Our research group studies how people respond to a companion that leads exercises. We need a social assistive robot for the tabletop, with a head, a body and two arms, guided by a remote operator.

1. Five robots a year. Parts and outside work, tooling included, should stay under €6,000 each, without the equipment in item 9.
2. The head turns 50° and nods 15° each way, at 60°/s. The arms rise to horizontal forwards and sideways at 90°/s. It waves, and bends its elbows 90°, at 120°/s.
3. Reach from shoulder to fingertips is at least 230 mm, with 0.2 kg in the hand.
4. A straight arm pushes no harder than 15 N at the fingertips. At least 10 mm stays open under the moving head.
5. A push on top of the head, 20 N from front or behind or 10 N from the side, neither tips nor breaks it.
6. One button cuts power to every joint, even if one switching element fails. Releasing it restarts nothing.
7. Bench space is 650 × 450 mm with the arms down, and height 700 mm. One person carries it: 10 kg at most.
8. It has expressive eyes, speaks and hears. Dry rooms only.
9. It carries our computer (110 × 110 × 70 mm, M3 holes on a 90 mm square, 19 V, 60 W), depth camera (90 × 25 × 25 mm, two M3 holes 45 mm apart in its back) and 12 V, 3 Ah pack (122 × 46 × 45 mm, XT60 lead). It runs 20 minutes on the pack, and longer from a 12 V mains supply.
10. Students repair it with hand tools. An arm comes off without opening the body.
11. Our workshop has a lathe, a mill, a router, a drill press, filament and resin printers and an electronics bench. Outside we use sheet-metal firms, printing bureaux, moulders, foundries, board houses and catalogue suppliers.

# The design

**What people will do to it**

Two cases size the robot: an arm held straight out with 0.2 kg, and a hand on the head.

The held object sits 225 mm from the shoulder: 0.2 × 9.81 × 0.225 = 0.44 N m. The arm beyond the shoulder ball should weigh about 0.35 kg, centred some 0.12 m out, which adds 0.41. The shoulder drives must therefore hold about 0.85 N m.

The crown is 206 mm above the nodding axis, so 20 N there gives 4.1 N m. No small drive should resist that. The neck needs hard stops.

**Standing up to a push**

The first idea is a robot standing on its own two feet. They reach only 70 mm to each side. At about 4 kg without base equipment it tips at 4 × 9.81 × 0.07 / 0.62 = 4.4 N, and the brief asks for 10.

So the feet are screwed to a plate, 560 × 280 mm, which also carries computer and battery. With one loaded arm out sideways, about 125 mm of lever is left: 7 × 9.81 × 0.125 / 0.62 = 13.8 N.

The plate is 4.76 mm aluminium and weighs 1.9 kg. In steel it would weigh 5.6 kg and take the robot past 10 kg. A 90 mm window under the computer saves 81 g.

**A frame inside loose shells**

Load-bearing shells would save pieces, but every repair would then open the structure. I use two lattice legs, joined by a waist brace and a shoulder block, with thin shells screwed on.

At the waist the 20 N push makes 20 × 0.45 = 9 N m. The struts stand 89 mm apart in two legs, so each takes about 50 N. Stiffness matters here more than strength, hence struts 12 to 18 mm across with diagonal braces.

Belly and chest cover only the front. The open back gives access to the power board and room for the arms' leads. The price is that the leads are in sight and within reach. The group must say whether that needs a back cover.

**Ten joints, two kinds of drive**

Waving needs four axes an arm: pitch, roll, twist and elbow. The neck pans and tilts. Tendons from the torso would lighten the arms, but they would have to cross up to three moving joints to save a load that a small drive carries directly.

A bus servo wants support at both ends of its shaft. Elbows and tilt can give it that, with a fork on horn and idler. Shoulders can't: the arm hangs from one side, and tilts its bearing with about 1.5 N m at work. Pitch, roll, twist and pan therefore get 46 mm square actuators with a crossed-roller output bearing, good for 8 N m.

The servo weighs 86 g against 150 g, which matters at the elbow. Both kinds are rated at 1.35 N m and stall at 4.1. Their current limits are set to the rated torque, so a person can hold the arm back.

**Fitting printed pieces to drives**

Three steel dowels in each actuator flange carry the torque: 4.1 / (3 × 0.011) = 124 N each, about 10 MPa on the plastic. The holes are printed at 2.9 mm for 3 mm dowels, so they should grip without machining, which helps the price. Sintering can miss by more than that 0.1 mm, so a test print must settle the hole.

Forks are made 0.46 mm wider than the servo and slide on freely. A stainless shim fills the gap, and other thicknesses take up what the print is off.

The shoulder bracket reaches its drive through a hollow cone, 34 to 56 mm across with a wall of 3 to 4 mm. The yoke's shelf carries the twist actuator. It is 12 mm thick at the root and 6 mm at the front.

**A neck that can be leaned on**

With the tilt axis straight above the pan axis, a 20° nod drops the chin by about 29 mm. I put it 32 mm forward, and the drop is about 18 mm. The head's rim is cut higher at the nape, which dips when the head tilts back. The rim stays 12 mm clear of collar and block.

With the head tilted fully back, the servo holds 0.72 × 9.81 × 0.059 = 0.42 N m. A push beyond its limit ends on stops at 21°. Forwards, an 8 mm square bar across the fork meets a beak 50 mm from the axis: 4.1 / 0.050 = 82 N. Over its 38.5 mm span the bar sees about 9 MPa. Backwards, the head's deck lands on two posts.

The pan stops at 62°. Twice the side push, 0.12 m off the axis, is 2.4 N m, or 112 N on 20 mm² of lug.

The shoulders must stay clear of the head too. Swung 40° back, a bracket's corner would come to about 110 mm from the head's centre, inside its 122 mm radius. The brief asks for no backward swing, so each pitch joint stops 2° behind hanging, where a lug on the bracket lands on a post on the shoulder block. A stalled drive presses 4.1 / 0.026 = 158 N on 44 mm² of lug.

The bracket's plate is 64 mm high, and its front is rounded to stay within 32 mm of the pitch axis. At 70 mm, with 7 mm corners, it would leave an estimated 6.4 mm with the shoulder pitched 20° and the head turned and fully back.

**Making five a year**

Fourteen body, arm and head shells at even €2,000 a mould would add €5,600 to each of the first five robots. The price rules out tooling.

Shells, leg frames, shoulder block, neck yoke and the load-bearing arm pieces are sintered in PA12. It needs no supports inside curved or latticed shapes, and holds well across its layers. It asks for ways out for the powder, so the bracket's cone has a ring of holes and the mittens empty through their cuffs.

Hidden plates, boxes and clamps are PETG from the filament printer, most with a flat side to print on; the head frame needs supports. M3 and M5 screws that end in plastic go into heat-set inserts. Arm covers, mittens and clamp rings take thread-forming screws.

The plate is laser-cut, countersunk from below, and painted. Eye panes are laser-cut acrylic.

**Eyes, ears and voice**

Two 46 mm round displays sit behind smoked panes. Foam rings press them forward and absorb print errors. A speaker sits behind each ear disc, and the microphone behind the mouth. A head board serves them all, and talks to the computer over USB.

**One supply, two ways to cut it**

A switch picks the pack, a 12 V mains supply, or neither. All ten drives stalled at full current draw 23 A, and the computer's converter 6.3 A at 12 V, so the main fuse is 30 A. The converter makes 19 V.

The drives' supply runs through a relay and a MOSFET in series, each held by its own contact in the stop button. Only a separate start button brings it back. Both buttons are on a pendant, out of the arms' reach.

Leads hang in open loops from the torso to the arms. The head's leads pass through an arc-shaped slot behind the pan actuator. Ties, a comb at the waist and a clamp on the plate keep pulls off the plugs.

**Building and repairing**

The order is plate, battery mounts and supply box, legs, waist brace with board, shoulder block with its drives, shells, arms from the shoulder outward, head, and last computer, battery and pendant.

Windows in the upper-arm frame let a hex key reach the twist hub's screws. With the arm covers off, the elbow's lead unplugged and its tie cut, the arm below the ball comes away in one. In the reverse order, chest and collar come off after the neck, which I accept because the back is open.

**Check against the brief**

1. Cost: not costed; drives, bureau prints and boards must be priced against €6,000 before release. Tool-free processes, in-house PETG and unmachined dowel seats serve it.
2. Ranges: met. Pan ±60°, tilt ±20°, pitch to 120°, roll to 100°, elbow to 110°. Speeds under load: to be tested.
3. Reach: met, 257 mm. Load: met, 0.85 of 1.35 N m.
4. Push, arm straight: met. The elbow gives 1.35 / 0.144 = 9.4 N, and weight brings it to about 12 N. With the elbow fully bent, pitch acts on a 64 mm lever and can push 21 N. Whether 15 N applies there is still to be asked; that would take a limit below 0.96 N m, as weight adds to the push. Gap under the head: met, 12 mm over the body and 13 mm over the shoulder brackets. Fully back, the head's lowest edge is 387 mm up, and a bracket's plate reaches 342 + 32 = 374 mm. The slim plate's strength is to be tested. Bent arms can still reach the head. No stop prevents that; the controller must keep head and arms apart, and its limits are still to be written and tested.
5. Tipping: met, 7 × 9.81 × 0.235 / 0.62 = 26 N fore and aft with both loaded arms forward, and 13.8 N sideways. Strength: to be tested.
6. Stop: met in layout, with two channels and a separate start; to be tested with either channel shorted, once the board's circuit is drawn. There are no brakes, so the arms sink when power goes. A loaded arm's fall must be worked out, and damped if it can hurt.
7. Size: met, 560 × 378 mm without the pendant, and 624 mm high. As drawn, the pendant widens that to 559 mm, over the 450; does it count? The buyer's answer is open. Mass: met, under 10 kg. The budget is 7 kg, but the pieces add up to an estimated 8.0 kg, 14% over it.
8. Eyes, voice and hearing: fitted; loudness and pickup to be tested. Dry rooms: met; the joints are unsealed.
9. Equipment: met, all three fit: hole pitches of 90 and 45 mm, cradle 122.6 × 46.6 mm inside. Mains supply: met, by a second inlet. Twenty minutes: to be tested. Three amp-hours allow 9 A, the computer side takes up to 6.3 at 12 V, and 2.7 A is left for the drives. Only keyed plugs guard the board against reversed polarity. It needs a blocking MOSFET behind the fuse.
10. Repair: met for the arm below the ball. The shoulder's own drives come off piece by piece.

design.py (build123d, millimetres) builds the pieces and their assembly, and ends with product, the parts list, where each made piece names the folder of its shop programs. Part 1 of 4:

FILE: design.py
"""Social assistive tabletop robot: seven servo actuators and three bus servos on a printed lattice frame, under printed shells."""
import functools
import math
from bisect import bisect
from itertools import accumulate

from build123d import *

# x is forward, y to the robot's left, z up. Limbs are built for the left side, hanging straight down.

SIDES = (1, -1)
SIDE_NAME = {1: "left", -1: "right"}
WALL = 2.4  # shells
GAP = 0.3  # between printed pieces
FIT = 0.2  # a side, round a bought part in a printed hole
GLUE = 0.1  # bond line
LEAD = 0.5  # lead-in chamfers
RUN = 2  # between pieces that pass each other

POSE = {1: (20, 25, -46, 106), -1: (85, 85, 15, 85)}
ARM_RANGES = ((0, 120), (0, 100), (-60, 60), (0, 110))
PAN_RANGE, TILT_RANGE = (-60, 60), (-20, 20)
PAN_STOP, TILT_STOP = 62, 21  # hard stops either way, so that a hand on the head can't strain its leads or its servo
PITCH_STOP = -2  # a hard stop just behind hanging, so that no shoulder bracket swings up into the head
# The ranges are each joint's own. The computer keeps the arms off the body and the head

# ---- screws and inserts
CLEAR = {2: 2.3, 2.2: 2.5, 2.5: 2.9, 2.9: 3.2, 3: 3.4, 5: 5.5}  # clearance holes
HEAD_ROOM = {2: 4.4, 2.2: 4.8, 2.5: 5.1, 2.9: 6.1, 3: 6.3}  # counterbores
PILOT = {2.2: 1.7, 2.9: 2.3}  # for thread-forming screws
CAP_HEAD = {2: (3.8, 1.5), 2.5: (4.5, 2), 3: (5.5, 2.5)}  # ISO 4762: head, key
SUNK_HEAD = {3: (6.72, 2), 5: (11.2, 3)}  # ISO 10642: head, key
PAN_HEAD = {2.2: (4.2, 1.8), 2.9: (5.5, 2.4)}  # ISO 7049: head, height
INSERT = {3: (4, 6), 5: (6, 8)}  # heat-set: outside, length
GRIP = 4  # plastic under the head of an M2.5 x 8 or M3 x 10
HUB_GRIP, FORK_GRIP, CAP_GRIP = 7, 3, 2.5  # under an M3 x 12, an M2 x 6 and an M3 x 8
TAP_GRIP, TAP_DEPTH = 2, 8.1  # under a 2.2 x 9.5, and its pilot hole

# ---- all ten drives; each one's current limit is set to the rated torque, so that it gives way to a hand
SERVO_RATED, SERVO_STALL = 1.35, 4.1  # N m at 12 V
NECK_SPEED, SHOULDER_SPEED, ARM_SPEED, PAYLOAD = 60, 90, 120, 0.2  # degrees a second; kg

# ---- square servo actuator of pitch, roll, twist and pan: its flange's face is z = 0, its sockets look to -y
# The flange runs in the actuator's own crossed-roller bearing, which takes the limb's pull and tilt: 1.5 N m at work and about 4 under a hand, of the 8 that it bears.
ACTUATOR_W, ACTUATOR_D, ACTUATOR_CORNER, ACTUATOR_SEAMS = 46, 34, 5, (-12, -32)
ACTUATOR_PILOT, ACTUATOR_HOLES, ACTUATOR_THREAD = (36, 2), 36, 7  # spigot round the flange; M3 on a square, in front and behind
FLANGE_D, FLANGE_PROUD, FLANGE_T, FLANGE_PCD = 30, 3, 6, 22  # four M3
DOWEL_D, DOWEL_H, DOWEL_ANGLES = 3, 5, (0, 90, 180)  # steel, between the screws: they carry the torque and let a hub on one way only
HUB_D, DOWEL_HOLE = 34, 2.9  # a printed hub, tight on the dowels
XT30, XT30_AT, XT30_PROUD, XT30_KEY = (15, 6, 7), (8, -26), 7, 2  # two XT30(2+2) sockets, for supply and CAN: wide, high, deep
ACTUATOR_HALF, ACTUATOR_BACK = ACTUATOR_W / 2, -FLANGE_PROUD - ACTUATOR_D

# ---- bus servo of the 28.5 x 46.5 x 34 class in the forks of elbows and tilt: the horn's face is z = 0, the long end points to -y
SERVO_W, SERVO_L, SERVO_D = 28.5, 46.5, 34
SERVO_NOSE = 11.25  # axis to the near end
SERVO_CORNER, SERVO_SEAMS = 3, (-8.5, -27.6)
HORN_D, HORN_PROUD, HORN_T, HORN_PCD = 20.5, 2, 3.6, 16
HORN_PILOT_D, HORN_PILOT_H, SERVO_SHAFT = 6, 1.5, 8
SIDE_HOLES = [(y, z) for y in (-4, -28) for z in (-13, -25)]  # M2.5
SERVO_THREAD = 5
SOCKET_Y, SOCKET_Z, SOCKET, SOCKET_KEY = -16, -31, (7, 10, 4.6), (3, 0.8)  # a three-pin JST EH socket in each side
SERVO_HALF, SERVO_TAIL, SERVO_SPAN = SERVO_W / 2, SERVO_L - SERVO_NOSE, SERVO_D + 2 * HORN_PROUD
# A fork is wider than its servo, and slides on freely. A shim then fills the gap at the idler: stock of 0.3 to 0.76, as the print has come out.
SHIM_T, SHIM_TAB, FORK_RAMP = 0.46, (8, 15), (3, 1)  # the shim's grip: wide, reach; the lead-in on each cheek: long, deep

# ---- base
PLATE_T, PLATE_W, PLATE_BACK, PLATE_FRONT, PLATE_R = 4.76, 280, -300, 260, 5
PLATE_BREAK = 0.4  # its cut edges are chamfered on both faces
COMPUTER_AT, COMPUTER_W, COMPUTER_H = Pos(163, -53, PLATE_T), 110, 70
COMPUTER_BASE, COMPUTER_BACK = 22, 15  # the black part: height, and length of its tall end
COMPUTER_LAMP = (6, 21, 2.5)  # in its side: from the rear, high, diameter
COMPUTER_HOLES, COMPUTER_PORT_Z = 90, 12
PLATE_WINDOW = 90  # under the computer, where the plate carries nothing: it saves weight
COMPUTER_PORTS = [(2, 9), (18, 13), (33, 13), (47, 9)]  # y, width
BATTERY_AT = Pos(-143, 35, PLATE_T) * Rot(0, 0, -20)
TRAY = (124, 56, 5)
CONVERTER, CONVERTER_HOLES = (94, 46, 23), 70
BATTERY, BATTERY_R, BATTERY_Z = (122, 46, 45), 6, 26
CRADLE_WALL, CRADLE_LAP, CRADLE_HOLES = 2.5, 12.5, (110, 36)
KEEPER_SCREW_Z, LEAD_WAY = 19.5, (24, 13)
# The supply box's toggle chooses the pack, off, or a 12 V mains supply; each has an XT60 inlet in the box's rear wall
SUPPLY_AT, SUPPLY_BOX, SUPPLY_REAR = Pos(-165, 113, PLATE_T), (80, 50, 50), 8
XT60, XT60_KEY, XT60_PITCH, XT60_PLUG = (15.6, 8.2, 8), 2.5, 7.2, 20  # the plug's nose: wide, high, deep; its length outside
INLET_AT, INLET_FLANGE, INLET_BODY, INLET_HOLES, INLET_CUP = (12, 20), (34, 16, 2.5), (18, 11, 10), 25, (4.4, 4)  # XT60E-M, upright: y, z
TOGGLE_X, TOGGLE_D, TOGGLE_BUSH, TOGGLE_CASE, TOGGLE_NUT = 14, 12, 12, (29, 19, 20), (14, 2.5)  # M12 panel toggle
TOGGLE_PIVOT, TOGGLE_BALL, TOGGLE_LEVER, TOGGLE_THROW = 8, 8.6, (4, 6, 19), 20  # the lever: root, tip, long
TOGGLE_LUGS, TOGGLE_LUG = (9.5, 10.5), (0.8, 6.3, 8)  # pitch along the throw and from pole to pole; one lug
BOX_PANEL, BOX_R, BOX_POST = 2, 5, 11  # both boxes: top, corner, square round an insert
# The stop box is a pendant. It lies on the bench by whoever minds the robot, out of the arms' reach
STOP_AT, STOP_BOX, STOP_LID = Pos(210, 320, 4) * Rot(0, 0, 90), (100, 50, 50), 4
STOP_X, START_X, STOP_LEAD = 22, -18, 4.5
START_D, START_HEAD, START_KEY, START_TRAVEL, START_THREAD, START_DEEP, START_TABS, START_NUT = 12, (14, 1.5), 9, 1.5, 12, 18, 5, (14, 3)  # 12 mm panel button
STOP_D, STOP_THREAD, STOP_COLLAR, STOP_HEAD, STOP_STEM = 16, 9.5, (20, 5), (30, 14), 13  # 16 mm panel button
STOP_RISE, STOP_TRAVEL, STOP_DEEP, STOP_TABS, TAB_L = 27, 4, 28, (8, 13.3), 6

# ---- lattice frame: struts as (x, y, z, radius)
FOOT_AT, FOOT_HOLES = (-6, 52), [(-16, 0), (11, -7), (11, 7)]
FOOT_ROWS = [(PLATE_T, 27, 18, 0), (25, 33, 19, 2), (48, 38, 18, 5)]  # z, half length, half width, shift outward
FOOT_SADDLE = (58, 42)  # between the struts: height, diameter
REAR_STRUT = [(-22, 53, 18, 8), (-40, 59, 55, 9), (-48, 65, 110, 9), (-44, 68, 175, 8), (-38, 71, 255, 6)]
FRONT_STRUT = [(10, 53, 18, 8), (28, 59, 55, 9), (41, 64, 110, 8), (45, 67, 175, 7), (42, 71, 255, 6)]
BRACES = [((-10, 57, 30), (44, 66, 142), 6), ((-47, 64, 98), (12, 61, 78), 4.5), ((-44, 68, 168), (37, 63, 88), 5)]
BRACE_BLEND, BLEND_FRONT = 4, 14  # the braces' roots are blended up to this x; farther forward they run out into the front strut
TOP_BRACE = ((45, 67, 182), (-37, 71, 256), 5.5)
POST_X, POST_W, POST_Y, POST_Z = (-37, 42), 16, (63, 78), 245
TAB_W, TAB_TOP, TAB_SCREW_Z = 14, 372, (327, 365)
TAB_RAMP, PEG, PEG_Y = (3, 1), (5, 4), 67  # lead-in on each tab: long, deep; a peg on each front post locates the block
RAIL_Y, RAIL_Z, KNUCKLE = (61, 72), (167, 179), 3  # the rail ends in a knuckle, so far round each strut
BRACE_T, BRACE_BAR, BRACE_HALF, BRACE_HOLES = 6, 9, (38, 59), (22, 54)
POWER_BOARD, POWER_HOLES, POWER_X = (100, 96), (92, 88), 14
POWER_SOCKETS = {"left elbow": (-43, 33), "left shoulder": (-43, 18), "pan": (-43, 0), "right shoulder": (-43, -18), "right elbow": (-43, -33),
                 "tilt": (-24, -44), "supply": (22, 41), "stop": (-4, -43), "converter": (43, -8), "usb": (42, -32)}
FUSE_AT, FUSE_PEG = (38, 24), 2.4  # the ATO fuse holder's peg
CAPACITOR_AT, LAMP_AT = (-16, 33), (-2, 38)
# The power board lies in a closed room: on a web in the brace, and under a cover that only its sockets, fuse and lamp stand through
BRACE_WEB, GUARD_T, GUARD_PLAY, GUARD_ROOM = 1, 1.6, 0.8, 3.6  # the cover's wall, and its room round and over the board
HOOD_AT, HOOD, TURRET_D, HOOD_VENTS = (12, 9), (39, 41, 22), 12, (5, 4, 12, 1.2)  # inside, over relays and capacitor; count, pitch, long, wide
SOCKET_WINDOWS = {"elbow": (-0.5, 0, 5.4, 11.6), "shoulder": (-0.3, 0, 10, 16.6), "pan": (-0.3, 0, 10, 16.6), "tilt": (0, -0.5, 11.6, 5.4), "supply": (0, 0, 16.8, 9.2),
                  "stop": (0, -0.5, 18.5, 6.8), "converter": (0.3, 0, 10, 8.8), "usb": (1.1, 0, 14, 15)}  # middle, from the pins', and size
FUSE_WINDOW, LAMP_WINDOW = (7, 21), 5.6  # for the ATO holder and a 5 mm LED
BOARD_T, BOARD_R, BOARD_HOLE, BOARD_POST = 1.6, 2, 3.2, 6

# ---- shoulder block and camera
SHOULDER_Y, SHOULDER_Z = 149, 342  # centre of the ball
PITCH_FLANGE_Y, PAN_FLANGE_Z = 69, 377
BLOCK_X, BLOCK_HALF, BLOCK_Z, BLOCK_WALL, BLOCK_CORNER, BLOCK_EDGE = (-44, 49), 72, (298, 380), 6, 7, 3
CAMERA, CAMERA_AT, CAMERA_HOLES = (25, 90, 25), (44, 352.5), 45  # its back and middle
CAMERA_R, CAMERA_LENSES, CAMERA_PORT = 6, [(-33, 7), (2, 8), (18, 10), (33, 7)], (36, -6)
CAMERA_SOCKET, USB_PLUG = (7, 9, 4), (9, 12, 24)  # USB-C, and the body of an angled plug: deep, wide, high
NECK_SLOT_R, NECK_SLOT_W, NECK_HOLE = 37, 11, 40  # cable way behind the pan actuator; the hole for its hub in chest and collar
# The pan's stop: a lug behind the neck's hub meets a post in front of it, under the chest, away from leads and fingers
PAN_LUG, PAN_LUG_ARC = [(16, 2), (24, 2), (24, 6), (16, 6)], 170  # its section, as radius and height over the block
PAN_POST, PAN_POST_ARC = [(19, 0), (31, 0), (31, 3), (26, 6.5), (19, 6.5)], 360 - PAN_LUG_ARC - 2 * PAN_STOP
PITCH_POST = 26.5, (7, 11, 14)  # on each side of the block, in front of the pitch axis: its middle's x; wide, high over the wall, deep

# ---- body shells: z, half width, front, fullness
TORSO = [(58, 18, 22, 2.3), (62, 38, 46, 2.3), (70, 59, 70, 2.3), (81, 76, 90, 2.3), (94, 88, 105, 2.3),
         (110, 96, 116, 2.35), (128, 100, 123, 2.4), (154, 101, 126, 2.5),
         (190, 97, 122, 2.6), (218, 93, 114, 2.7), (265, 88, 100, 3), (305, 85, 82, 3.6), (338, 83, 70, 4.6), (390, 81, 63, 5)]
TORSO_BACK, TORSO_MID, SHOULDER_ROUND = -52, -4, 32
WAIST_Z, SEAM_RIB = 218, (2.4, 6)
LEG = [(PLATE_T, 28, 76, 31), (28, 20, 89, 45), (55, 14, 96, 55), (88, 12, 97, 60), (120, 14, 90, 60)]  # z, inside, outside, front
LEG_SCREW, LEG_BOSS = (21, 12), (9, 9)  # from below into a leg cover: x, and to each side; its boss: wide, high
BELLY_SCREW, CHEST_SCREW = (84, 65, 201), (85, 47, 265)  # where the shell meets the frame
VENT_Z, VENT_PITCH, VENT_W, VENT_LENGTHS = 161, 9, 3.4, (27, 44, 53, 56, 53, 44, 27)
HIP_SLOTS, HIP_ANGLE, HIP_W = [(15, 149), (22, 140), (28, 131)], 35, 3.6  # front end of each
HIP_RIB = (3, 88, (108, 146))  # inside, across the slots' open ends: thick, inner edge, height
ARM_HOLE_X, ARM_HOLE_Z, ARM_HOLE_R, ARM_HOLE_Y = 58, (297, 383), 18, 52
STRAP_EDGE = (57, 71)  # seen from above the straps narrow toward the back: y behind, and at the arm hole's front
# Over the shoulder the arm hole runs nearly along the walls, so chest and collar end in a land 1 mm thick: y, and the way up past the hole's corner
CHEST_HEM = [(74.5, -37), (69, -28), (59, -13), (52.5, 0), (60, 13), (66, 21), (68, 26)]  # under the collar
COLLAR_HEM = [(78, -33), (72.5, -24), (67.5, -13), (63.5, 0), (65.5, 9), (69, 15)]
WINDOW = (96, 29)
WINDOW_RIB, WINDOW_RIB_W = [(53.5, 380), (53.5, 350), (76, 312), (76, 380)], 8  # inside, where the chest is narrow between window and arm hole: x, z
COLLAR_T, COLLAR_SCREW, BIB_X, COLLAR_BACK = 2.6, (48, 48), 32, -22
COLLAR_NOTCH, NOTCH_STEPS = 12, [(0, 10), (1.5, 2.5)]  # in the chest, for the collar's bosses; a step blunts the front edge: forward, under the block's top
COLLAR_EDGE = [(20, 400), (22, 390), (28, 367), (48, 367), (48, 338), (53, 332), (62, 319), (70, 308), (75, 306), (90, 322)]  # strap's inner edge, from the front

# ---- arm, about the centre of the ball
BRACKET_Y, BRACKET_T, BRACKET_HALF, BRACKET_TOP, BRACKET_R = -45, 6, 32, 29, 7
PITCH_LUG = (16, 28.5), (-74, -50), (-4, 4)  # x, y, z: it passes over the actuator's screws, and is the same on both sides
BRACKET_CONE, BRACKET_WALL, BRACKET_HOLES = 56, 4, (40, 12, 4)  # the hollow cone to the flange; the ring of holes round its mouth: circle, count, size
ROLL_FLANGE_X, BRACKET_FOOT_T, BRACKET_FOOT = -56, 7, 50
YOKE_X, YOKE_R, YOKE_T, YOKE_SHELF = (-50, -40), 28, 6, 48
YOKE_HAUNCH, YOKE_TAPER, YOKE_ROOT = 12, (-22, 1), (-31.5, -2)  # the shelf is so thick at its root, and thins from x to x; the root's front and top
TWIST_X, TWIST_FLANGE_Z = -12, -18  # the twist actuator lies behind the middle of the ball
TWIST_LIFT, DOWEL_WAY = 3.5, 26  # with its cap on, it slides in from the front so high over the shelf, its dowels through a gap so wide
BALL_R, BALL_LOW, BALL_WINDOW, BALL_OPEN = 40, -21, (25, 30), 10
BALL_RIM_R = 0.6  # the window cuts the wall at a slant, and its rim is rounded
BALL_LUG_TOP, BALL_LUG_R = 24.5, 4  # the ball is squared off behind, over the actuator's corners
BALL_EAR, BALL_EAR_HOLE = (9, 26), 3.4  # a floor closes it in front of the shelf, and ends in an ear beside the window: wide, reach
ARM_TOP, ELBOW, ARM_CHEEK, ARM_WALL = 30, 113, 6.5, 3
KEY_WINDOW = (24, 36, 56)  # through the frame, under the twist hub's screws: width, from, to
ARM_ROWS = [(ARM_TOP, 32, 34, 3.8), (70, 33, 36, 4), (110, 33, 36.5, 4), (130, 33, 36, 3.8), (145, 32, 34, 3.4)]  # down, half width, half depth, fullness
ARM_SCREW_X, ARM_SCREW_Z, ARM_POST, ARM_POST_D = 19, (45, 61), 27.5, 7
ELBOW_EYE, ARM_MOUTH = 12, 28.5
ARM_LIP = 28  # beside the mouth each cover ends in a land, so far forward
ARM_SWING = [(50, -56), (20, -68), (-20, -100), (-30, -120), (-31, -150), (50, -150)]
ARM_END, OUTER_TONGUE, INNER_TONGUE = 109, (17, 17), (14, 23)  # each cover ends in a tongue round the elbow
OUTER_HEM = [(-17, -109), (-40, -88)]  # the outer cover's lower edge, behind its tongue
ARM_SCALLOP = (-31.5, -12, 104)  # behind the inner tongue: from, to, top
ARM_HEM = [(0, -109), (8, -116), (19, -139), (40, -139)]  # the inner cover's lower edge, from behind
SPUR_HEM = [(30, -106), (25, -113), (22, -142)]  # the land along the scallop's rear edge, from behind
ARM_REAR_WINDOW = (18, 37, 100)  # half width, from, to
FOREARM = [(-22, 24.5, 24.5, 3.2), (15, 26, 26.5, 2.8), (40, 28.5, 30, 2.3), (67, 33, 33, 2)]  # from the elbow, half width, half depth, fullness
FORK_ROOM, FORK_END, FORK_ROOT, HEEL_X, HEEL_R, HEEL_CORNER = 22.5, 42, 22, -19, 32, 9
HEEL_NOTCH = (-6, 7)  # one corner is lower, and clears the elbow's plug and lead when the arm is straight: edge, floor
MITTEN_SCREW, MITTEN_TAB = 33, (9, 7.5)
CUFF_D, CUFF_H, THUMB_BLEND = 72, 11, 4
HAND = [(6, 29, -28, 29, 2), (17, 30, -10, 32, 5), (30, 31, 1, 35, 9), (45, 30, 3, 34, 10), (58, 26, 0, 28, 7), (68, 20, -4, 20, 4),
        (74, 13, -5, 12, 2), (77, 5, -2, 5, 1)]  # from the cuff, half width, palm, back, widest line
THUMB = [(7, 13, 27, -19, 10), (18, 17, 30, -16, 10), (29, 19, 31, -12, 9), (37, 21, 31, -9, 6), (41, 23, 30, -6, 3),
         (43, 26, 28, -2, 0)]  # from the cuff, its edges along x and y

# ---- neck
NECK_R, NECK_Z, NECK_FLOOR = 48, (395, 405), 6
TILT_X, TILT_Z = 32, 418  # level with the chin and well forward: the rim stays 12 clear of collar and block over the whole range of pan and tilt
DECK_Z, DECK_T, DECK_HALF, DECK_HOLES = 458, 5, (32, 70), (16, 63)
FORK_T, FORK_R, FORK_BACK, FORK_WINDOW = 5, 13, -20, ((8, 440), 24)
BACK_POSTS = ((-41, -33), (10, 17))  # tilted back, the deck lands on these two, 60 from the axis: x, y
FIN_T, FIN_SLOT, BEAK_TOP = 6, (-6, 27), (35, 49.5)  # the fin behind the servo's cheek; its slot in the deck; angle, radius
NOD_ANGLE, NOD_R, NOD_BAR = 45, 50, 8  # bowed, a bar across the fork meets the fin's beak, so far behind upright and so far from the axis
HEAD_BOARD, HEAD_HOLES = (62, 100), (54, 92)
HEAD_SOCKETS = {"left eye": (4, 40), "right eye": (4, -40), "left ear": (-20, 33), "right ear": (-20, -33), "microphone": (25, 22), "usb": (-30, 0)}

# ---- head, about its centre
HEAD_Z, HEAD_R, HEAD_HALF = 502, 122, 140
EAR_DISH = [(57, 123.5), (49, 125), (41, 122.5)]  # radius, y
RIM = (44.5, 43, 40, 41.5, 49, 54.5, 55.5)  # degrees from straight down, at even steps from chin to nape
BEAD_T, BEAD_W, BEAD_R = 5.4, 6, 2.5  # the rim is thickened inward to a round bead
BAND_TOP, CROWN_SEAM, BAND_LOW, BAND_T = (48, 43.5), (52, 46), (56, 48.5), 1.8  # degrees from the top: in front, at the side
HATCH_ANGLE, HATCH_SCREW = 29, (-102, 48)
MAGNET, MAGNET_AT = (6, 3), (74, 66)
PATCH_ANGLE, PATCH_T, PATCH_LEDGE = 33, 2, 0.08
PATCH = [(-43, 41), (-52, 35), (-55, 22), (-54, 4), (-49, -14), (-40, -28), (-23, -42), (-1, -50), (17, -53), (34, -49),
         (47, -38), (56, -20), (58, -4), (54, 12), (44, 24), (28, 33), (6, 38), (-18, 40)]
EYE_AT, EYE_ANGLE, EYE_BLEND = (87, 61, 3), 25, 3  # the socket's mouth is blended into the surround
EYE_BORE = [(20, 0), (22.5, 8), (24.5, 9), (26, 15), (28.5, 19), (30, 30)]  # radius, depth in front of the opening
DISPLAY_D, DISPLAY_T, PANE_T, EYE_LIP, EYE_SCREWS = 46, 4, 1.5, 1.5, 58
EAR_HOLE, EAR_SCREWS = 66, 52
EAR = [(40, 0), (40, 1.5), (38, 3), (35, 3), (33.5, 2), (32, 2), (30, 4.5), (27, 4.5), (25.5, 3.5), (24, 3.5), (22, 6)]  # radius, height
EAR_PITCH, EAR_SLOT_W, EAR_SLOTS = 5, 2.4, (16, 24, 29, 33, 29, 24, 16)
SPEAKER_D, SPEAKER_H, SPEAKER_RIM, SPEAKER_RIM_H, SPEAKER_TRAY, SPEAKER_FLOOR, SPEAKER_CUP, SPEAKER_VENT = 40, 5.5, 2.6, 0.7, 3, 32.6, 17, 3.5
SMILE = (18, -62, -66)  # half width, corners, middle
MIC_D, MIC_H, MIC_FELT, MIC_PORT, MIC_PITCH, MIC_PAD, MIC_PAD_T, MIC_PIN_D, MIC_PIN_L = 9.7, 4.5, 7, 1.2, 2.54, 1.8, 0.2, 0.5, 0.2
MIC_X = 95
CLAMP_T, DISPLAY_SOCKET, SPEAKER_TAG = 2, 11, 12.4
CUSHION_T, CUSHION_FITTED = 3, 2  # foam rings, squeezed by a third, take up what the prints and panes are off
DISPLAY_RING, SPEAKER_RING = (DISPLAY_D, DISPLAY_D - 8), (SPEAKER_D, SPEAKER_D - 5.6)  # where they bear

# ---- what holds the leads
SADDLE, SADDLE_TUNNEL = (7, 4, 3.6), (3, 1.6)  # for a cable tie: along the lead, across, high; the tunnel's width and height
TIE_W, TIE_T, TIE_HEAD, BUNDLE = 2.5, 1, 4, 4.6
POST_TIES_Z, ARM_TIE, HEAD_TIE_X = {"elbow": 253, "roll": 285}, (-10, -73), -59
COMB_X, COMB = -45, {"usb": (-38, 3.5), "supply": (-25, 7), "camera": (-8, 3.5), "head": (4, 3.5), "converter": (16, 4.9), "stop": (44, STOP_LEAD)}  # y, diameter
LEAD_CLAMP_AT, LEAD_CLAMP, LEAD_CLAMP_HOLES = Pos(-60, 122, PLATE_T) * Rot(0, 0, -90), (16, 26, 9), 16  # holds the pendant's lead on the plate: along it, across, high
LEAD_RIBS, LEAD_RIB_W, LEAD_SQUEEZE = (-4, 0, 4), 3, 0.7  # three round ribs press into its sheath

UP, DOWN = (Align.CENTER, Align.CENTER, Align.MIN), (Align.CENTER, Align.CENTER, Align.MAX)
X, Y, Z = Vector(1, 0, 0), Vector(0, 1, 0), Vector(0, 0, 1)
UPRIGHT = Plane((0, 0, 0), x_dir=Z, z_dir=X)  # lofts that rise
HANGING = Plane((0, 0, 0), x_dir=-Z, z_dir=X)  # lofts that run down a limb
FAR = 400
PAIR, BUS_CORES, SHEATH = ("red PVC", "black PVC"), ("red PVC", "black PVC", "red PVC"), ("black PVC",)


def facing(at, way, x_dir=None):
    """A place whose z points along way: for a screw, out of the work."""
    return Location(Plane(at, x_dir=x_dir, z_dir=way))


def horn_screws(horn, grip):
    return [horn * Rot(0, 0, 45 + 90 * k) * Pos(HORN_PCD / 2, 0, grip) for k in range(4)]


def hub_screws(flange):
    return [flange * Rot(0, 0, 45 + 90 * k) * Pos(FLANGE_PCD / 2, 0, HUB_GRIP) for k in range(4)]


def dowels(flange):
    return [flange * Rot(0, 0, angle) * Pos(FLANGE_PCD / 2, 0, 0) for angle in DOWEL_ANGLES]


def case_screws(actuator):
    return [actuator * p for p in corners((ACTUATOR_HOLES, ACTUATOR_HOLES), GRIP - FLANGE_PROUD)]


def side_screws(servo, side):
    return [servo * facing((side * (SERVO_HALF + GRIP), y, z), side * X) for y, z in SIDE_HOLES]


def corners(size, z, way=Z):
    return [facing((i * size[0] / 2, j * size[1] / 2, z), way) for i in SIDES for j in SIDES]


def sunk(places, depth):
    return [place * Pos(0, 0, -depth) for place in places]


# ---- where the drives sit, each in the frame of the link that carries its case
PITCH_SERVO = {s: facing((0, s * PITCH_FLANGE_Y, SHOULDER_Z), s * Y, -s * X) for s in SIDES}
PAN_SERVO = facing((0, 0, PAN_FLANGE_Z), Z, -Y)
TILT_AXIS = Pos(TILT_X, 0, TILT_Z)
TILT_SERVO = TILT_AXIS * facing((0, SERVO_SPAN / 2, 0), Y, X)
ROLL_SERVO = facing((ROLL_FLANGE_X, 0, 0), X, -Z)
TWIST_SERVO = {s: facing((TWIST_X, 0, TWIST_FLANGE_Z), -Z, -s * X) for s in SIDES}
ELBOW_SERVO = facing((0, SERVO_SPAN / 2, -ELBOW), Y, X)
# ---- and their outputs, in the frame of the link that they turn
PITCH_FLANGE = facing((0, PITCH_FLANGE_Y - SHOULDER_Y, 0), Y, X)
TWIST_FLANGE = facing((0, 0, TWIST_FLANGE_Z), -Z, X)
FORK_HORNS = [facing((0, y, 0), s * Y, X) for s, y in zip(SIDES, (SERVO_SPAN / 2, -SERVO_SPAN / 2 - SHIM_T))]  # the cheeks' faces: at the horn, at the shim
FORK_SHIM = facing((0, -SERVO_SPAN / 2, 0), -Y, X)
# ---- the plugs' places, on the floor of a socket and looking out of it
XT30_SOCKETS = {s: facing((s * XT30_AT[0], XT30[2] - ACTUATOR_HALF, XT30_AT[1]), -Y, X) for s in SIDES}
EH_SOCKETS = {s: facing((s * (SERVO_HALF - SOCKET[0]), SOCKET_Y, SOCKET_Z), s * X, s * Y) for s in SIDES}
INLETS = {s: facing((-SUPPLY_BOX[0] / 2, s * INLET_AT[0], INLET_AT[1]), -X, Z) for s in SIDES}  # mains supply, pack
TOGGLE = Pos(TOGGLE_X, 0, SUPPLY_BOX[2] - BOX_PANEL) * Rot(0, 0, 90)

# ---- screws, in the frame of the piece that they hold
FOOT_SCREWS = {s: [facing((FOOT_AT[0] + x, s * (FOOT_AT[1] + y), 0), -Z) for x, y in FOOT_HOLES] for s in SIDES}
COMPUTER_SCREWS = [COMPUTER_AT * p for p in corners((COMPUTER_HOLES, COMPUTER_HOLES), -PLATE_T, -Z)]
CRADLE_SCREWS = [BATTERY_AT * p for p in corners(CRADLE_HOLES, -PLATE_T, -Z)]
CONVERTER_SCREWS = [BATTERY_AT * facing((s * CONVERTER_HOLES / 2, 0, -PLATE_T), -Z) for s in SIDES]
SUPPLY_INSERTS = [facing((x, y, 0), -Z) for x, y in (((SUPPLY_REAR - SUPPLY_BOX[0]) / 2, 0), *(((SUPPLY_BOX[0] - BOX_POST) / 2, s * (SUPPLY_BOX[1] - BOX_POST) / 2) for s in SIDES))]
SUPPLY_SCREWS = [SUPPLY_AT * p * Pos(0, 0, PLATE_T) for p in SUPPLY_INSERTS]
INLET_SCREWS = [Pos(s * INLET_HOLES / 2, 0, INLET_FLANGE[2]) for s in SIDES]
STOP_INSERTS = corners((STOP_BOX[0] - BOX_POST, STOP_BOX[1] - BOX_POST), 0, -Z)
LID_SCREWS = [p * Pos(0, 0, STOP_LID) for p in STOP_INSERTS]
BRACE_SCREWS = {s: [Pos(i * BRACE_HOLES[0], s * BRACE_HOLES[1], RAIL_Z[1] + GRIP) for i in SIDES] for s in SIDES}
POWER_BOARD_Z = RAIL_Z[1] + BRACE_T + BOARD_POST
POWER_INSERTS = [Pos(POWER_X, 0, 0) * p for p in corners(POWER_HOLES, POWER_BOARD_Z)]
GUARD_AT, GUARD_SCREWS = Pos(POWER_X, 0, POWER_BOARD_Z + BOARD_T), corners(POWER_HOLES, GUARD_ROOM + GUARD_T)
LEAD_CLAMP_INSERTS = [facing((0, s * LEAD_CLAMP_HOLES / 2, 0), -Z) for s in SIDES]
LEAD_CLAMP_SCREWS = [LEAD_CLAMP_AT * p * Pos(0, 0, PLATE_T) for p in LEAD_CLAMP_INSERTS]
TAB_SCREWS = {s: [facing((x, s * (BLOCK_HALF + GRIP), z), s * Y) for x in POST_X for z in TAB_SCREW_Z] for s in SIDES}
PEGS = {s: Pos(POST_X[1], s * PEG_Y, BLOCK_Z[0]) for s in SIDES}
CAMERA_SCREWS = [facing((CAMERA_AT[0] - BLOCK_WALL, s * CAMERA_HOLES / 2, CAMERA_AT[1]), -X) for s in SIDES]
LEG_SCREWS = {s: [facing((LEG_SCREW[0], s * FOOT_AT[1] + i * LEG_SCREW[1], 0), -Z) for i in SIDES] for s in SIDES}
BELLY_SCREWS, CHEST_SCREWS = ([facing((x + GRIP, s * y, z), X) for s in SIDES] for x, y, z in (BELLY_SCREW, CHEST_SCREW))
COLLAR_SCREWS = [Pos(COLLAR_SCREW[0], s * COLLAR_SCREW[1], BLOCK_Z[1] + GRIP) for s in SIDES]
CAP_SCREWS = {s: [Pos(TWIST_X + i * ACTUATOR_HOLES / 2, s * ACTUATOR_HOLES / 2, TWIST_FLANGE_Z - ACTUATOR_BACK + CAP_GRIP) for i in SIDES] for s in SIDES}
COVER_SCREWS = {s: [facing((i * ARM_SCREW_X, s * (ARM_POST + TAP_GRIP), -z), s * Y) for i in SIDES for z in ARM_SCREW_Z] for s in SIDES}
MITTEN_SCREWS = [facing((0, s * (SERVO_SPAN / 2 + FORK_GRIP), -MITTEN_SCREW), s * Y) for s in SIDES]
DECK_SCREWS = corners((2 * DECK_HOLES[0], 2 * DECK_HOLES[1]), DECK_Z + DECK_T + GRIP)
HEAD_BOARD_Z = DECK_Z + DECK_T + BOARD_POST
HEAD_BOARD_SCREWS = corners(HEAD_HOLES, HEAD_BOARD_Z + BOARD_T)
HATCH_SCREWS = [facing((HATCH_SCREW[0] - GRIP, s * HATCH_SCREW[1], 0), -X) for s in SIDES]
MAGNETS = [Pos(s * MAGNET_AT[0], 0, MAGNET_AT[1]) for s in SIDES]
EYES = {s: Pos(EYE_AT[0], s * EYE_AT[1], EYE_AT[2]) * Rot(0, 0, s * EYE_ANGLE) * facing((0, 0, 0), X, Y) for s in SIDES}
DISPLAY_BACK = -EYE_LIP - PANE_T - DISPLAY_T
EYE_BACK = DISPLAY_BACK - CUSHION_FITTED
EARS = {s: facing((0, s * EAR_DISH[-1][1], 0), s * Y, -s * X) for s in SIDES}
SPEAKER_BACK = -WALL - SPEAKER_RIM_H - 0.5
EAR_BACK = SPEAKER_BACK - CUSHION_FITTED
CLAMP_SCREWS = {span: [facing((s * span / 2, 0, -CLAMP_T), -Z) for s in SIDES] for span in (EYE_SCREWS, EAR_SCREWS)}

# ---- saddles for cable ties: each stands on z = 0, and its lead runs along x
POST_SADDLES = {s: {lead: facing((POST_X[0] - POST_W / 2, s * sum(POST_Y) / 2, z), -X, s * Y) for lead, z in POST_TIES_Z.items()} for s in SIDES}
ARM_SADDLE = facing((-SERVO_HALF - 3, *ARM_TIE), -X, -Z)
HEAD_SADDLE = Pos(HEAD_TIE_X, 0, HEAD_BOARD_Z - SADDLE[2])
LID_SADDLE = Pos(BOX_POST + 1 - STOP_BOX[0] / 2, 0, 0)


# ================================================================ features that many pieces share

def block(xs, ys, zs, mode=Mode.ADD):
    """A box between two values on each axis."""
    with Locations((sum(xs) / 2, sum(ys) / 2, sum(zs) / 2)):
        return Box(*(abs(b - a) for a, b in (xs, ys, zs)), mode=mode)


def round_between(places, d, low, high, mode=Mode.ADD):
    """A boss or a hole at each place, from low to high along its z."""
    with Locations(*[place * Pos(0, 0, low) for place in places]):
        Cylinder(d / 2, high - low, align=UP, mode=mode)


def turned(profile):
    """A solid of revolution about z, from (radius, z) corners."""
    return Solid.revolve(Face(Wire.make_polygon([(r, 0, z) for r, z in profile])), 360, Axis.Z)


def bore(places, profile, mode=Mode.SUBTRACT):
    """A stepped hole at each place, from (diameter, z) corners."""
    tool = turned([(0, profile[0][1]), *((d / 2, z) for d, z in profile), (0, profile[-1][1])])
    add([place * tool for place in places], mode=mode)


def screw_holes(places, size, grip, above=0):
    """Clearance holes under the heads at places, with a counterbore that reaches so far above them."""
    head = [(HEAD_ROOM[size], 0), (HEAD_ROOM[size], above)] if above else []
    bore(places, [(CLEAR[size], -grip - GLUE), (CLEAR[size], 0), *head])


def insert_holes(places, size):
    """Holes for heat-set inserts that end flush at places, with room for the screw's tip."""
    d, length = INSERT[size]
    bore(places, [(d, -length - 1.5), (d, 0.5)])


def pilot_holes(places, size, depth):
    bore(places, [(PILOT[size], -depth), (PILOT[size], -LEAD), (PILOT[size] + LEAD, 0), (PILOT[size] + LEAD, GLUE)])


def hub_seat(flange, above):
    """Cuts a hub's seat on an actuator's flange: three dowel holes and four screw holes."""
    bore(dowels(flange), [(DOWEL_HOLE + 2 * LEAD, 0), (DOWEL_HOLE, LEAD), (DOWEL_HOLE, DOWEL_H + 1)])
    screw_holes(hub_screws(flange), 3, HUB_GRIP, above - HUB_GRIP)


def hub(flange, *profile):
    """A hub that stands on an actuator's flange, and goes on through further (diameter, z) corners."""
    bore([flange], [(HUB_D - 2 * LEAD, 0), (HUB_D, LEAD), *profile], Mode.ADD)


def fork_seats(horns, way):
    """Cuts a fork's seats at horn and idler: each pilot slides in from way, over a ramp and along a flared channel."""
    pilot, deep, ramp = HORN_PILOT_D / 2 + FIT, HORN_PILOT_H + GAP, FORK_R - FORK_RAMP[0]
    channel = [(0, pilot), (ramp, pilot), (FORK_R, pilot + FORK_RAMP[1]), (FORK_END, pilot + FORK_RAMP[1])]
    channel = Face(Wire.make_polygon([(x, y, -GLUE) for x, y in channel] + [(x, -y, -GLUE) for x, y in channel[::-1]]))
    wedge = Face(Wire.make_polygon([(x, -FORK_R, z) for x, z in ((ramp, 0), (ramp + 2 * FORK_RAMP[0], 0), (ramp + 2 * FORK_RAMP[0], 2 * FORK_RAMP[1]))]))
    for horn in horns:
        plane = Plane(horn.position, x_dir=way, z_dir=Plane(horn).z_dir)
        add([plane * Solid.extrude(channel, Z * (deep + GLUE)), plane * Solid.extrude(wedge, Y * 2 * FORK_R)], mode=Mode.SUBTRACT)
        round_between([horn], 2 * pilot, -GLUE, 10, Mode.SUBTRACT)
    screw_holes(fork_screws(horns), 2, FORK_GRIP, 8)


def fork_screws(horns):
    """Four into the horn, and four through the shim into the idler."""
    return horn_screws(horns[0], FORK_GRIP) + horn_screws(horns[1], FORK_GRIP - SHIM_T)


def actuator_seat(actuator, wall):
    """Cuts a wall that an actuator is screwed to: the bore for its spigot, which the hub passes too, and four screw holes."""
    d = ACTUATOR_PILOT[0] + 2 * FIT
    bore([actuator * Pos(0, 0, -FLANGE_PROUD)], [(d + 2 * LEAD, 0), (d, LEAD), (d, wall - LEAD), (d + 2 * LEAD, wall)])
    screw_holes(case_screws(actuator), 3, GRIP, wall - GRIP + GLUE)


def keyed(size, key):
    """The outline of an XT plug: a rectangle with two corners cut at one end."""
    with BuildSketch() as outline:
        Rectangle(*size[:2])
        chamfer(outline.vertices().group_by(Axis.X)[-1], key)
    return outline.sketch


def saddles(spots):
    """Bridges that a cable tie is threaded under."""
    with Locations(*sunk(spots, 1)):
        Box(SADDLE[0], SADDLE[1], SADDLE[2] + 1, align=UP)
    with Locations(*spots):
        Box(SADDLE_TUNNEL[0], SADDLE[1], SADDLE_TUNNEL[1], align=UP, mode=Mode.SUBTRACT)


def strut(a, b, r):
    return Solid.make_cylinder(r, (Vector(b) - Vector(a)).length, Plane(a, z_dir=Vector(b) - Vector(a)))


def mirrored(part, plane=Plane.XZ):
    with BuildPart() as other:
        add(part.mirror(plane))
    return other.part


# ================================================================ lofted bodies

def section(x, y0, y1, z0, z1, n, mid):
    """The outline across X at x: y0 to y1 wide at height mid, z0 to z1 high. n (above, below): 2 an ellipse, 6 nearly square."""
    y, half, edges = (y0 + y1) / 2, (y1 - y0) / 2, []
    for high, power in zip((z1 - mid, z0 - mid), n):
        turns = [k * math.pi / 400 for k in range(401)]
        rise = [abs(math.sin(t)) ** (2 / power) if 0 < k < 400 else 0 for k, t in enumerate(turns)]
        fine = [Vector(x, y + half * math.copysign(abs(math.cos(t)) ** (2 / power), math.cos(t)), mid + high * r) for t, r in zip(turns, rise)]
        run = [0, *accumulate((b - a).length for a, b in zip(fine, fine[1:]))]
        spots = [(bisect(run, s := run[-1] * k / 12) - 1, s) for k in range(1, 12)]
        points = [fine[0], *(fine[i] + (fine[i + 1] - fine[i]) * ((s - run[i]) / (run[i + 1] - run[i])) for i, s in spots), fine[-1]]
        ways = [Vector(0, 0, way * high).normalized() * (run[-1] / 12) for way in (1, -1)]
        edges.append(Edge.make_spline(points, ways, parameters=list(range(13)), scale=False))
    return Wire(edges)


def rounded(s, radius):
    """Rows that close the last row s with a flat end, whose edge has that radius."""
    x, y0, y1, z0, z1, n, mid = s
    out = []
    for f in (1, 0.99, 0.97, 0.93, 0.87, 0.8, 0.7, 0.6, 0.5, 0.4, 0.3, 0.2, 0.12):
        edge = radius * (1 - f)
        out.append((x - radius * (1 - math.sqrt(1 - f * f)), y0 + edge, y1 - edge, z0 + edge, z1 - edge, n, mid))
    return out


def even(rows, count):
    """Rows at even steps, on curves that pass through the given ones and never overshoot them."""
    flat = [(*r[:5], *(r[5] if isinstance(r[5], tuple) else (r[5], r[5])), r[6]) for r in rows]
    steps = [math.hypot(b[0] - a[0], max(abs(v - u) for u, v in zip(a[1:5], b[1:5]))) for a, b in zip(flat, flat[1:])]
    rates = [[(v - u) / h for u, v in zip(a, b)] for a, b, h in zip(flat, flat[1:], steps)]
    slopes = [rates[0], *([2 * p * q / (p + q) if p * q > 0 else 0 for p, q in zip(a, b)] for a, b in zip(rates, rates[1:])), rates[-1]]
    out = []
    for i in range(count):
        s, k = i * sum(steps) / (count - 1), 0
        while k < len(steps) - 1 and s > steps[k]:
            s, k = s - steps[k], k + 1
        t, h = s / steps[k], steps[k]
        r = [(1 + 2 * t) * (1 - t) ** 2 * a + t * (1 - t) ** 2 * h * p + t * t * (3 - 2 * t) * b + t * t * (t - 1) * h * q
             for a, b, p, q in zip(flat[k], flat[k + 1], slopes[k], slopes[k + 1])]
        out.append((*r[:5], (r[5], r[6]), r[7]))
    return out


def body(rows, at, count, wall=0.0, past=1.0):
    """A smooth solid through rows (x, y0, y1, z0, z1, n, mid).
    With wall: the same, so much smaller all round (larger, if negative); its ends run past the first and last row."""
    rows, moved = even(rows, count), []
    for k, r in enumerate(rows):
        a, b = rows[max(k - 1, 0)], rows[min(k + 1, count - 1)]
        leans = [math.atan2((b[i] - a[i]) * (-1) ** i, b[0] - a[0]) for i in range(1, 5)]
        lean = (max(leans) + min(leans)) / 2
        inward = [wall * (1 - math.sin(v) * math.sin(lean)) / max(math.cos(v), 0.2) for v in leans]
        moved.append((r[0] + wall * math.sin(lean), *(r[i] - inward[i - 1] * (-1) ** i for i in range(1, 5)), *r[5:]))
    for k, way in ((0, -1), (-1, 1)):
        if wall and past:
            moved[k] = (rows[k][0] + way * past, *moved[k][1:])
    return Solid.make_loft([at * section(*r) for r in moved])


@functools.cache
def torso(wall=0.0):
    rows = [(z, -half, half, -min(front - 2 * TORSO_MID, -TORSO_BACK), front, n, TORSO_MID) for z, half, front, n in TORSO]
    return body(rows[:-1] + rounded(rows[-1], SHOULDER_ROUND), UPRIGHT, 40, wall, past=0)


@functools.cache
def leg(wall=0.0):
    return body([(z, -outside, -inside, -front, front, 2.1, TORSO_MID) for z, inside, outside, front in LEG], UPRIGHT, 10, wall)


@functools.cache
def sleeve(wall=0.0):
    return body([(s, -half, half, -deep, deep, n, 1) for s, half, deep, n in ARM_ROWS], HANGING, 10, wall)


@functools.cache
def forearm(wall=0.0):
    return body([(s, -half, half, -deep, deep, n, 0) for s, half, deep, n in FOREARM], HANGING, 10, wall)


@functools.cache
def hand(wall=0.0):
    rows = [(s, -half, half, palm, back, (2.1, 2.6), mid) for s, half, palm, back, mid in HAND]
    return body(rows, Plane((0, 0, 0), x_dir=-Z, z_dir=Y), 16, wall, past=0)


@functools.cache
def head_ball(grow=0.0):
    """The head: an ellipse turned about the ears' axis, with a dish at each ear."""
    half = [((HEAD_R + grow) * math.cos(math.radians(a)), (HEAD_HALF + grow) * math.sin(math.radians(a))) for a in range(0, 57, 7)]
    half += [(r, y + grow) for r, y in EAR_DISH]
    line = [Vector(0, -y, -r) for r, y in half[:0:-1]] + [Vector(0, y, -r) for r, y in half]
    ends = [line[-1], Vector(0, line[-1].Y, 0), Vector(0, line[0].Y, 0), line[0]]
    return Solid.revolve(Face(Wire([Edge.make_spline(line), *(Edge.make_line(a, b) for a, b in zip(ends, ends[1:]))])), 360, Axis.Y)


def head_cone(angles, more=0.0, at=Plane.XY):
    """All that lies within so many degrees of an axis through the head's centre."""
    front, side = (math.tan(math.radians(a) + more / HEAD_R) for a in angles)
    return Solid.make_loft([at * Wire([Edge.make_ellipse(h * front, h * side, Plane.XY.offset(h))]) for h in (HEAD_R / 3, HEAD_HALF)], ruled=True)


def neck_cone(more=0.0):
    """All that lies within the head's rim, seen from the head's centre: it cuts the wall square."""
    angles = RIM + RIM[-2:0:-1]
    rays = [Vector(math.tan(math.radians(a) + more / HEAD_R), 0, -1).rotate(Axis.Z, 360 * k / len(angles)) for k, a in enumerate(angles)]
    return Solid.make_loft([Wire([Edge.make_spline([ray * h for ray in rays], periodic=True)]) for h in (HEAD_R / 3, HEAD_HALF)], ruled=True)


def patch_prism(side, size=1.0):
    """The outline of an eye surround, drawn out along the way that it faces."""
    turn = Rot(0, 0, side * PATCH_ANGLE)
    outline = Edge.make_spline([(HEAD_R / 2, side * u * size, v * size) for u, v in PATCH], periodic=True)
    return turn * Solid.extrude(Face(Wire([outline])), X * HEAD_R)

# ================================================================ body shells

def arm_holes():
    with BuildPart() as holes:
        with BuildSketch(Plane.XZ.offset(ARM_HOLE_Y)):
            with Locations((ARM_HOLE_X, ARM_HOLE_Z[0])):
                RectangleRounded(FAR / 2, ARM_HOLE_Z[1] - ARM_HOLE_Z[0], ARM_HOLE_R, align=(Align.MAX, Align.MIN))
        extrude(amount=FAR / 4)
        with BuildSketch(Plane.XY.offset(ARM_HOLE_Z[1] - ARM_HOLE_R)):
            Polygon((COLLAR_BACK, -FAR / 4), (ARM_HOLE_X, -FAR / 4), (ARM_HOLE_X, -STRAP_EDGE[1]), (COLLAR_BACK, -STRAP_EDGE[0]), align=None)
        extrude(amount=FAR / 8)
        mirror(about=Plane.XZ)
    return holes.part


def beyond_hem(hem):
    """What is trimmed off a shell round the upper corner of each arm hole, seen from in front and above."""
    corner = Plane((ARM_HOLE_X - ARM_HOLE_R, 0, ARM_HOLE_Z[1] - ARM_HOLE_R), x_dir=Y, z_dir=X + Z)
    with BuildPart() as trim:
        with BuildSketch(corner.offset(-ARM_HOLE_R)):
            with BuildLine():
                Spline(*hem)
                Polyline(hem[0], (FAR / 4, hem[0][1]), (FAR / 4, hem[-1][1]), hem[-1])
            make_face()
        extrude(amount=FAR / 8)
        mirror(about=Plane.XZ)
    return trim.part


def shell_room(screws, seam, way):
    """The room inside belly or chest, less its screw bosses and the rib along the waist seam."""
    _, half, front, _ = next(row for row in TORSO if row[0] == WAIST_Z)
    with BuildPart() as room:
        add(torso(WALL))
        round_between(screws, 12, -GRIP, FAR / 8, Mode.SUBTRACT)
        with BuildSketch(Plane.XY.offset(seam - way)):
            Rectangle(FAR, FAR)
            Ellipse(front - SEAM_RIB[1], half - SEAM_RIB[1], mode=Mode.SUBTRACT)
        extrude(amount=way * (SEAM_RIB[0] + 1), mode=Mode.SUBTRACT)
    return room.part


def make_belly_shell():
    room = shell_room(BELLY_SCREWS, WAIST_Z, -1)
    with BuildPart() as ribs:
        for s in SIDES:
            block((0, HIP_RIB[0]), (s * HIP_RIB[1], s * FAR), HIP_RIB[2])
        add(torso(WALL / 2), mode=Mode.INTERSECT)
    with BuildPart() as shell:
        add(torso())
        block((0, FAR), (-FAR, FAR), (0, WAIST_Z), Mode.INTERSECT)
        add(room, mode=Mode.SUBTRACT)
        add([leg(WALL), leg(WALL).mirror(Plane.XZ)], mode=Mode.SUBTRACT)  # the struts come up through the legs
        with BuildSketch(Plane.YZ.offset(FAR / 4)):  # belly vent
            for k, length in enumerate(VENT_LENGTHS):
                with Locations((0, VENT_Z + (k - len(VENT_LENGTHS) // 2) * VENT_PITCH)):
                    SlotOverall(length, VENT_W)
        extrude(amount=FAR / 8, mode=Mode.SUBTRACT)
        with BuildSketch(Plane.XZ):  # hip slots, open to the back
            for end in HIP_SLOTS:
                with Locations(Location(end, HIP_ANGLE)):
                    SlotOverall(FAR / 8, HIP_W, align=(Align.MAX, Align.CENTER))
        extrude(amount=FAR / 2, both=True, mode=Mode.SUBTRACT)
        add(ribs.part)
        screw_holes(BELLY_SCREWS, 3, GRIP, FAR / 8)
    return shell.part


def make_chest_shell():
    hollow, holes, trim = shell_room(CHEST_SCREWS, WAIST_Z + GAP, 1), arm_holes(), beyond_hem(CHEST_HEM)
    with BuildPart() as room:
        add(hollow)
        with BuildSketch(Plane.XZ.offset(-ARM_HOLE_Y), Plane.XZ.offset(ARM_HOLE_Y - WINDOW_RIB_W)):
            Polygon(*WINDOW_RIB, align=None)
        extrude(amount=WINDOW_RIB_W, dir=-Y, mode=Mode.SUBTRACT)
    with BuildPart() as shell:
        add(torso())
        block((0, FAR), (-FAR, FAR), (WAIST_Z + GAP, 2 * FAR), Mode.INTERSECT)
        add(room.part, mode=Mode.SUBTRACT)
        add(holes, mode=Mode.SUBTRACT)
        add(trim, mode=Mode.SUBTRACT)
        with BuildSketch(Plane.YZ.offset(CAMERA_AT[0])):
            with Locations((0, CAMERA_AT[1])):
                RectangleRounded(*WINDOW, 2)
        extrude(amount=FAR / 8, mode=Mode.SUBTRACT)
        round_between([Pos(0, 0, BLOCK_Z[1])], NECK_HOLE, 0, FAR / 8, Mode.SUBTRACT)
        with BuildSketch(*[Pos(x, 0, BLOCK_Z[1] - low) for x, low in NOTCH_STEPS]):  # the collar's bosses pass through notches, open to the arm holes
            with Locations(*[(COLLAR_SCREW[0], s * (COLLAR_SCREW[1] + COLLAR_NOTCH)) for s in SIDES]):
                SlotCenterToCenter(2 * COLLAR_NOTCH, COLLAR_NOTCH, rotation=90)
        extrude(amount=FAR / 8, mode=Mode.SUBTRACT)
        screw_holes(CHEST_SCREWS, 3, GRIP, FAR / 8)
    return shell.part


def leg_bosses(play=0.0):
    """Takes away the room of a leg cover's two bosses, which run forward into its wall."""
    wide, high = LEG_BOSS[0] + 2 * play, PLATE_T + LEG_BOSS[1] + play
    round_between(LEG_SCREWS[1], wide, -high, 0, Mode.SUBTRACT)
    with Locations(*[screw.position for screw in LEG_SCREWS[1]]):
        Box(FAR / 8, wide, high, align=(Align.MIN, Align.CENTER, Align.MIN), mode=Mode.SUBTRACT)


def make_left_leg_cover():
    with BuildPart() as room:
        add(leg(WALL))
        leg_bosses()
    with BuildPart() as cover:
        add(leg())
        block((0, FAR), (0, FAR), (0, FAR), Mode.INTERSECT)
        add(room.part, mode=Mode.SUBTRACT)
        add(torso(-2 * GAP), mode=Mode.SUBTRACT)
        insert_holes(sunk(LEG_SCREWS[1], PLATE_T), 3)
    return cover.part


def make_right_leg_cover():
    return mirrored(make_left_leg_cover())


def make_collar():
    holes, trim = arm_holes(), beyond_hem(COLLAR_HEM)
    with BuildPart() as room:
        add(torso(-GAP))
        round_between(COLLAR_SCREWS, 10, -GRIP, FAR / 8, Mode.SUBTRACT)
    with BuildPart() as collar:
        add(torso(-GAP - COLLAR_T))
        block((-FAR, FAR), (-FAR, FAR), (ARM_HOLE_Z[0] + 2, 2 * FAR), Mode.INTERSECT)
        add(room.part, mode=Mode.SUBTRACT)
        with BuildSketch(Plane.YZ.offset(BIB_X)):  # open between the straps
            Polygon(*COLLAR_EDGE, (FAR / 4, 0), (-FAR / 4, 0), *[(-y, z) for y, z in COLLAR_EDGE[::-1]], align=None)
        extrude(amount=FAR / 4, dir=X, mode=Mode.SUBTRACT)
        add(holes, mode=Mode.SUBTRACT)
        add(trim, mode=Mode.SUBTRACT)
        block((-FAR, ARM_HOLE_X - ARM_HOLE_R), (-FAR, FAR), (0, ARM_HOLE_Z[1] - BLOCK_CORNER), Mode.SUBTRACT)  # the back is open
        block((0, ARM_HOLE_X), (-FAR, FAR), (0, ARM_HOLE_Z[0] + ARM_HOLE_R + 2), Mode.SUBTRACT)
        block((-FAR, COLLAR_BACK), (-FAR, FAR), (0, 2 * FAR), Mode.SUBTRACT)  # the head's rim dips here
        with BuildSketch(Plane.XY.offset(BLOCK_Z[1])):  # round the neck's hub, and wider behind for the head's leads
            Circle(NECK_HOLE / 2)
            with Locations((2 * COLLAR_BACK, 0)):
                Circle(NECK_R)
            make_hull()
        extrude(amount=FAR / 8, mode=Mode.SUBTRACT)
        screw_holes(COLLAR_SCREWS, 3, GRIP, FAR / 8)
    return collar.part


# ================================================================ arm

def make_shoulder_bracket():
    back, inside = ROLL_FLANGE_X - FLANGE_PROUD, BRACKET_Y - BRACKET_T
    reach, mouth = inside - PITCH_FLANGE.position.Y, FLANGE_PCD + HEAD_ROOM[3] + 1
    with BuildPart() as bracket:
        with BuildSketch(Plane.XZ.offset(-BRACKET_Y)) as plate:
            with Locations((back, 0)):
                Rectangle(BRACKET_TOP - back, 2 * BRACKET_HALF, align=(Align.MIN, Align.CENTER))
            fillet(plate.vertices().group_by(Axis.X)[-1], BRACKET_TOP)  # nearly round about the pitch axis, to clear the head
        extrude(amount=BRACKET_T)
        with BuildSketch(Plane.YZ.offset(back)) as foot:  # the roll actuator hangs on the foot
            edge = [(inside, BRACKET_HALF), (BRACKET_Y, BRACKET_HALF), (-BRACKET_FOOT / 2, BRACKET_FOOT / 2), (BRACKET_FOOT / 2, BRACKET_FOOT / 2)]
            Polygon(*[(y, -z) for y, z in edge], *edge[::-1], align=None)
            fillet(foot.vertices().group_by(Axis.X)[-1], BRACKET_R)
        extrude(amount=BRACKET_FOOT_T)
        corner = bracket.edges().filter_by(Axis.Z).filter_by(lambda e: abs(e.center().X - back - BRACKET_FOOT_T) + abs(e.center().Y - BRACKET_Y) < 0.1)
        chamfer(corner, 4)
        hub(PITCH_FLANGE, (HUB_D, DOWEL_H), (BRACKET_CONE, reach))
        block(*PITCH_LUG)
        bore([PITCH_FLANGE], [(mouth, HUB_GRIP), (BRACKET_CONE - 2 * BRACKET_WALL, reach), (mouth, reach), (mouth, reach + BRACKET_T)])
        with BuildSketch(Plane.XZ.offset(-BRACKET_Y)):  # they let the powder out of the cone
            with PolarLocations(BRACKET_HOLES[0] / 2, BRACKET_HOLES[1]):
                Circle(BRACKET_HOLES[2] / 2)
        extrude(amount=BRACKET_T, mode=Mode.SUBTRACT)
        hub_seat(PITCH_FLANGE, HUB_GRIP)
        actuator_seat(ROLL_SERVO, BRACKET_FOOT_T)
    return bracket.part


def make_shoulder_yoke():
    top, half = TWIST_FLANGE_Z + FLANGE_PROUD, YOKE_SHELF / 2
    low, front = top - YOKE_HAUNCH, TWIST_X + half
    with BuildSketch() as root:
        with Locations((0, low)):
            RectangleRounded(YOKE_SHELF, YOKE_ROOT[1] - low, 2.5, align=(Align.CENTER, Align.MIN))
    with BuildPart() as yoke:
        with BuildSketch(Plane.YZ.offset(YOKE_X[0])):
            Circle(YOKE_R)
        extrude(amount=YOKE_X[1] - YOKE_X[0])
        fillet(yoke.edges().group_by(Axis.X)[0], 3)
        hub(ROLL_SERVO, (HUB_D, HUB_GRIP))
        with BuildPart() as shelf:  # it carries the twist actuator, and with it the whole arm
            extrude(Plane.YZ.offset(front) * root.sketch, amount=YOKE_X[0] + 4 - front)
            chamfer(shelf.edges().group_by(Axis.X)[0], 2)
            with BuildSketch(Plane.XY.offset(top)) as room:  # the root reaches round the actuator's rear corners
                with Locations((TWIST_X, 0)):
                    Rectangle(ACTUATOR_W + 2 * GAP, ACTUATOR_W + 2 * GAP)
                chamfer(room.vertices(), ACTUATOR_CORNER)
                with Locations((YOKE_ROOT[0], 0)):
                    Rectangle(FAR, FAR, align=(Align.MIN, Align.CENTER))
            extrude(amount=FAR, mode=Mode.SUBTRACT)
            with BuildSketch(Plane.XZ):
                Polygon((YOKE_TAPER[0], low), (front, low), (front, top - YOKE_T), (YOKE_TAPER[1], top - YOKE_T), align=None)
            extrude(amount=FAR, both=True, mode=Mode.SUBTRACT)
            fillet(shelf.edges().filter_by(Axis.Z).group_by(Axis.X)[-1], YOKE_T)
            block((TWIST_X, FAR), (-DOWEL_WAY / 2, DOWEL_WAY / 2), (low, top), Mode.SUBTRACT)
        hub_seat(ROLL_SERVO, TWIST_X - ROLL_FLANGE_X)
        actuator_seat(TWIST_SERVO[1], YOKE_HAUNCH)
    return yoke.part
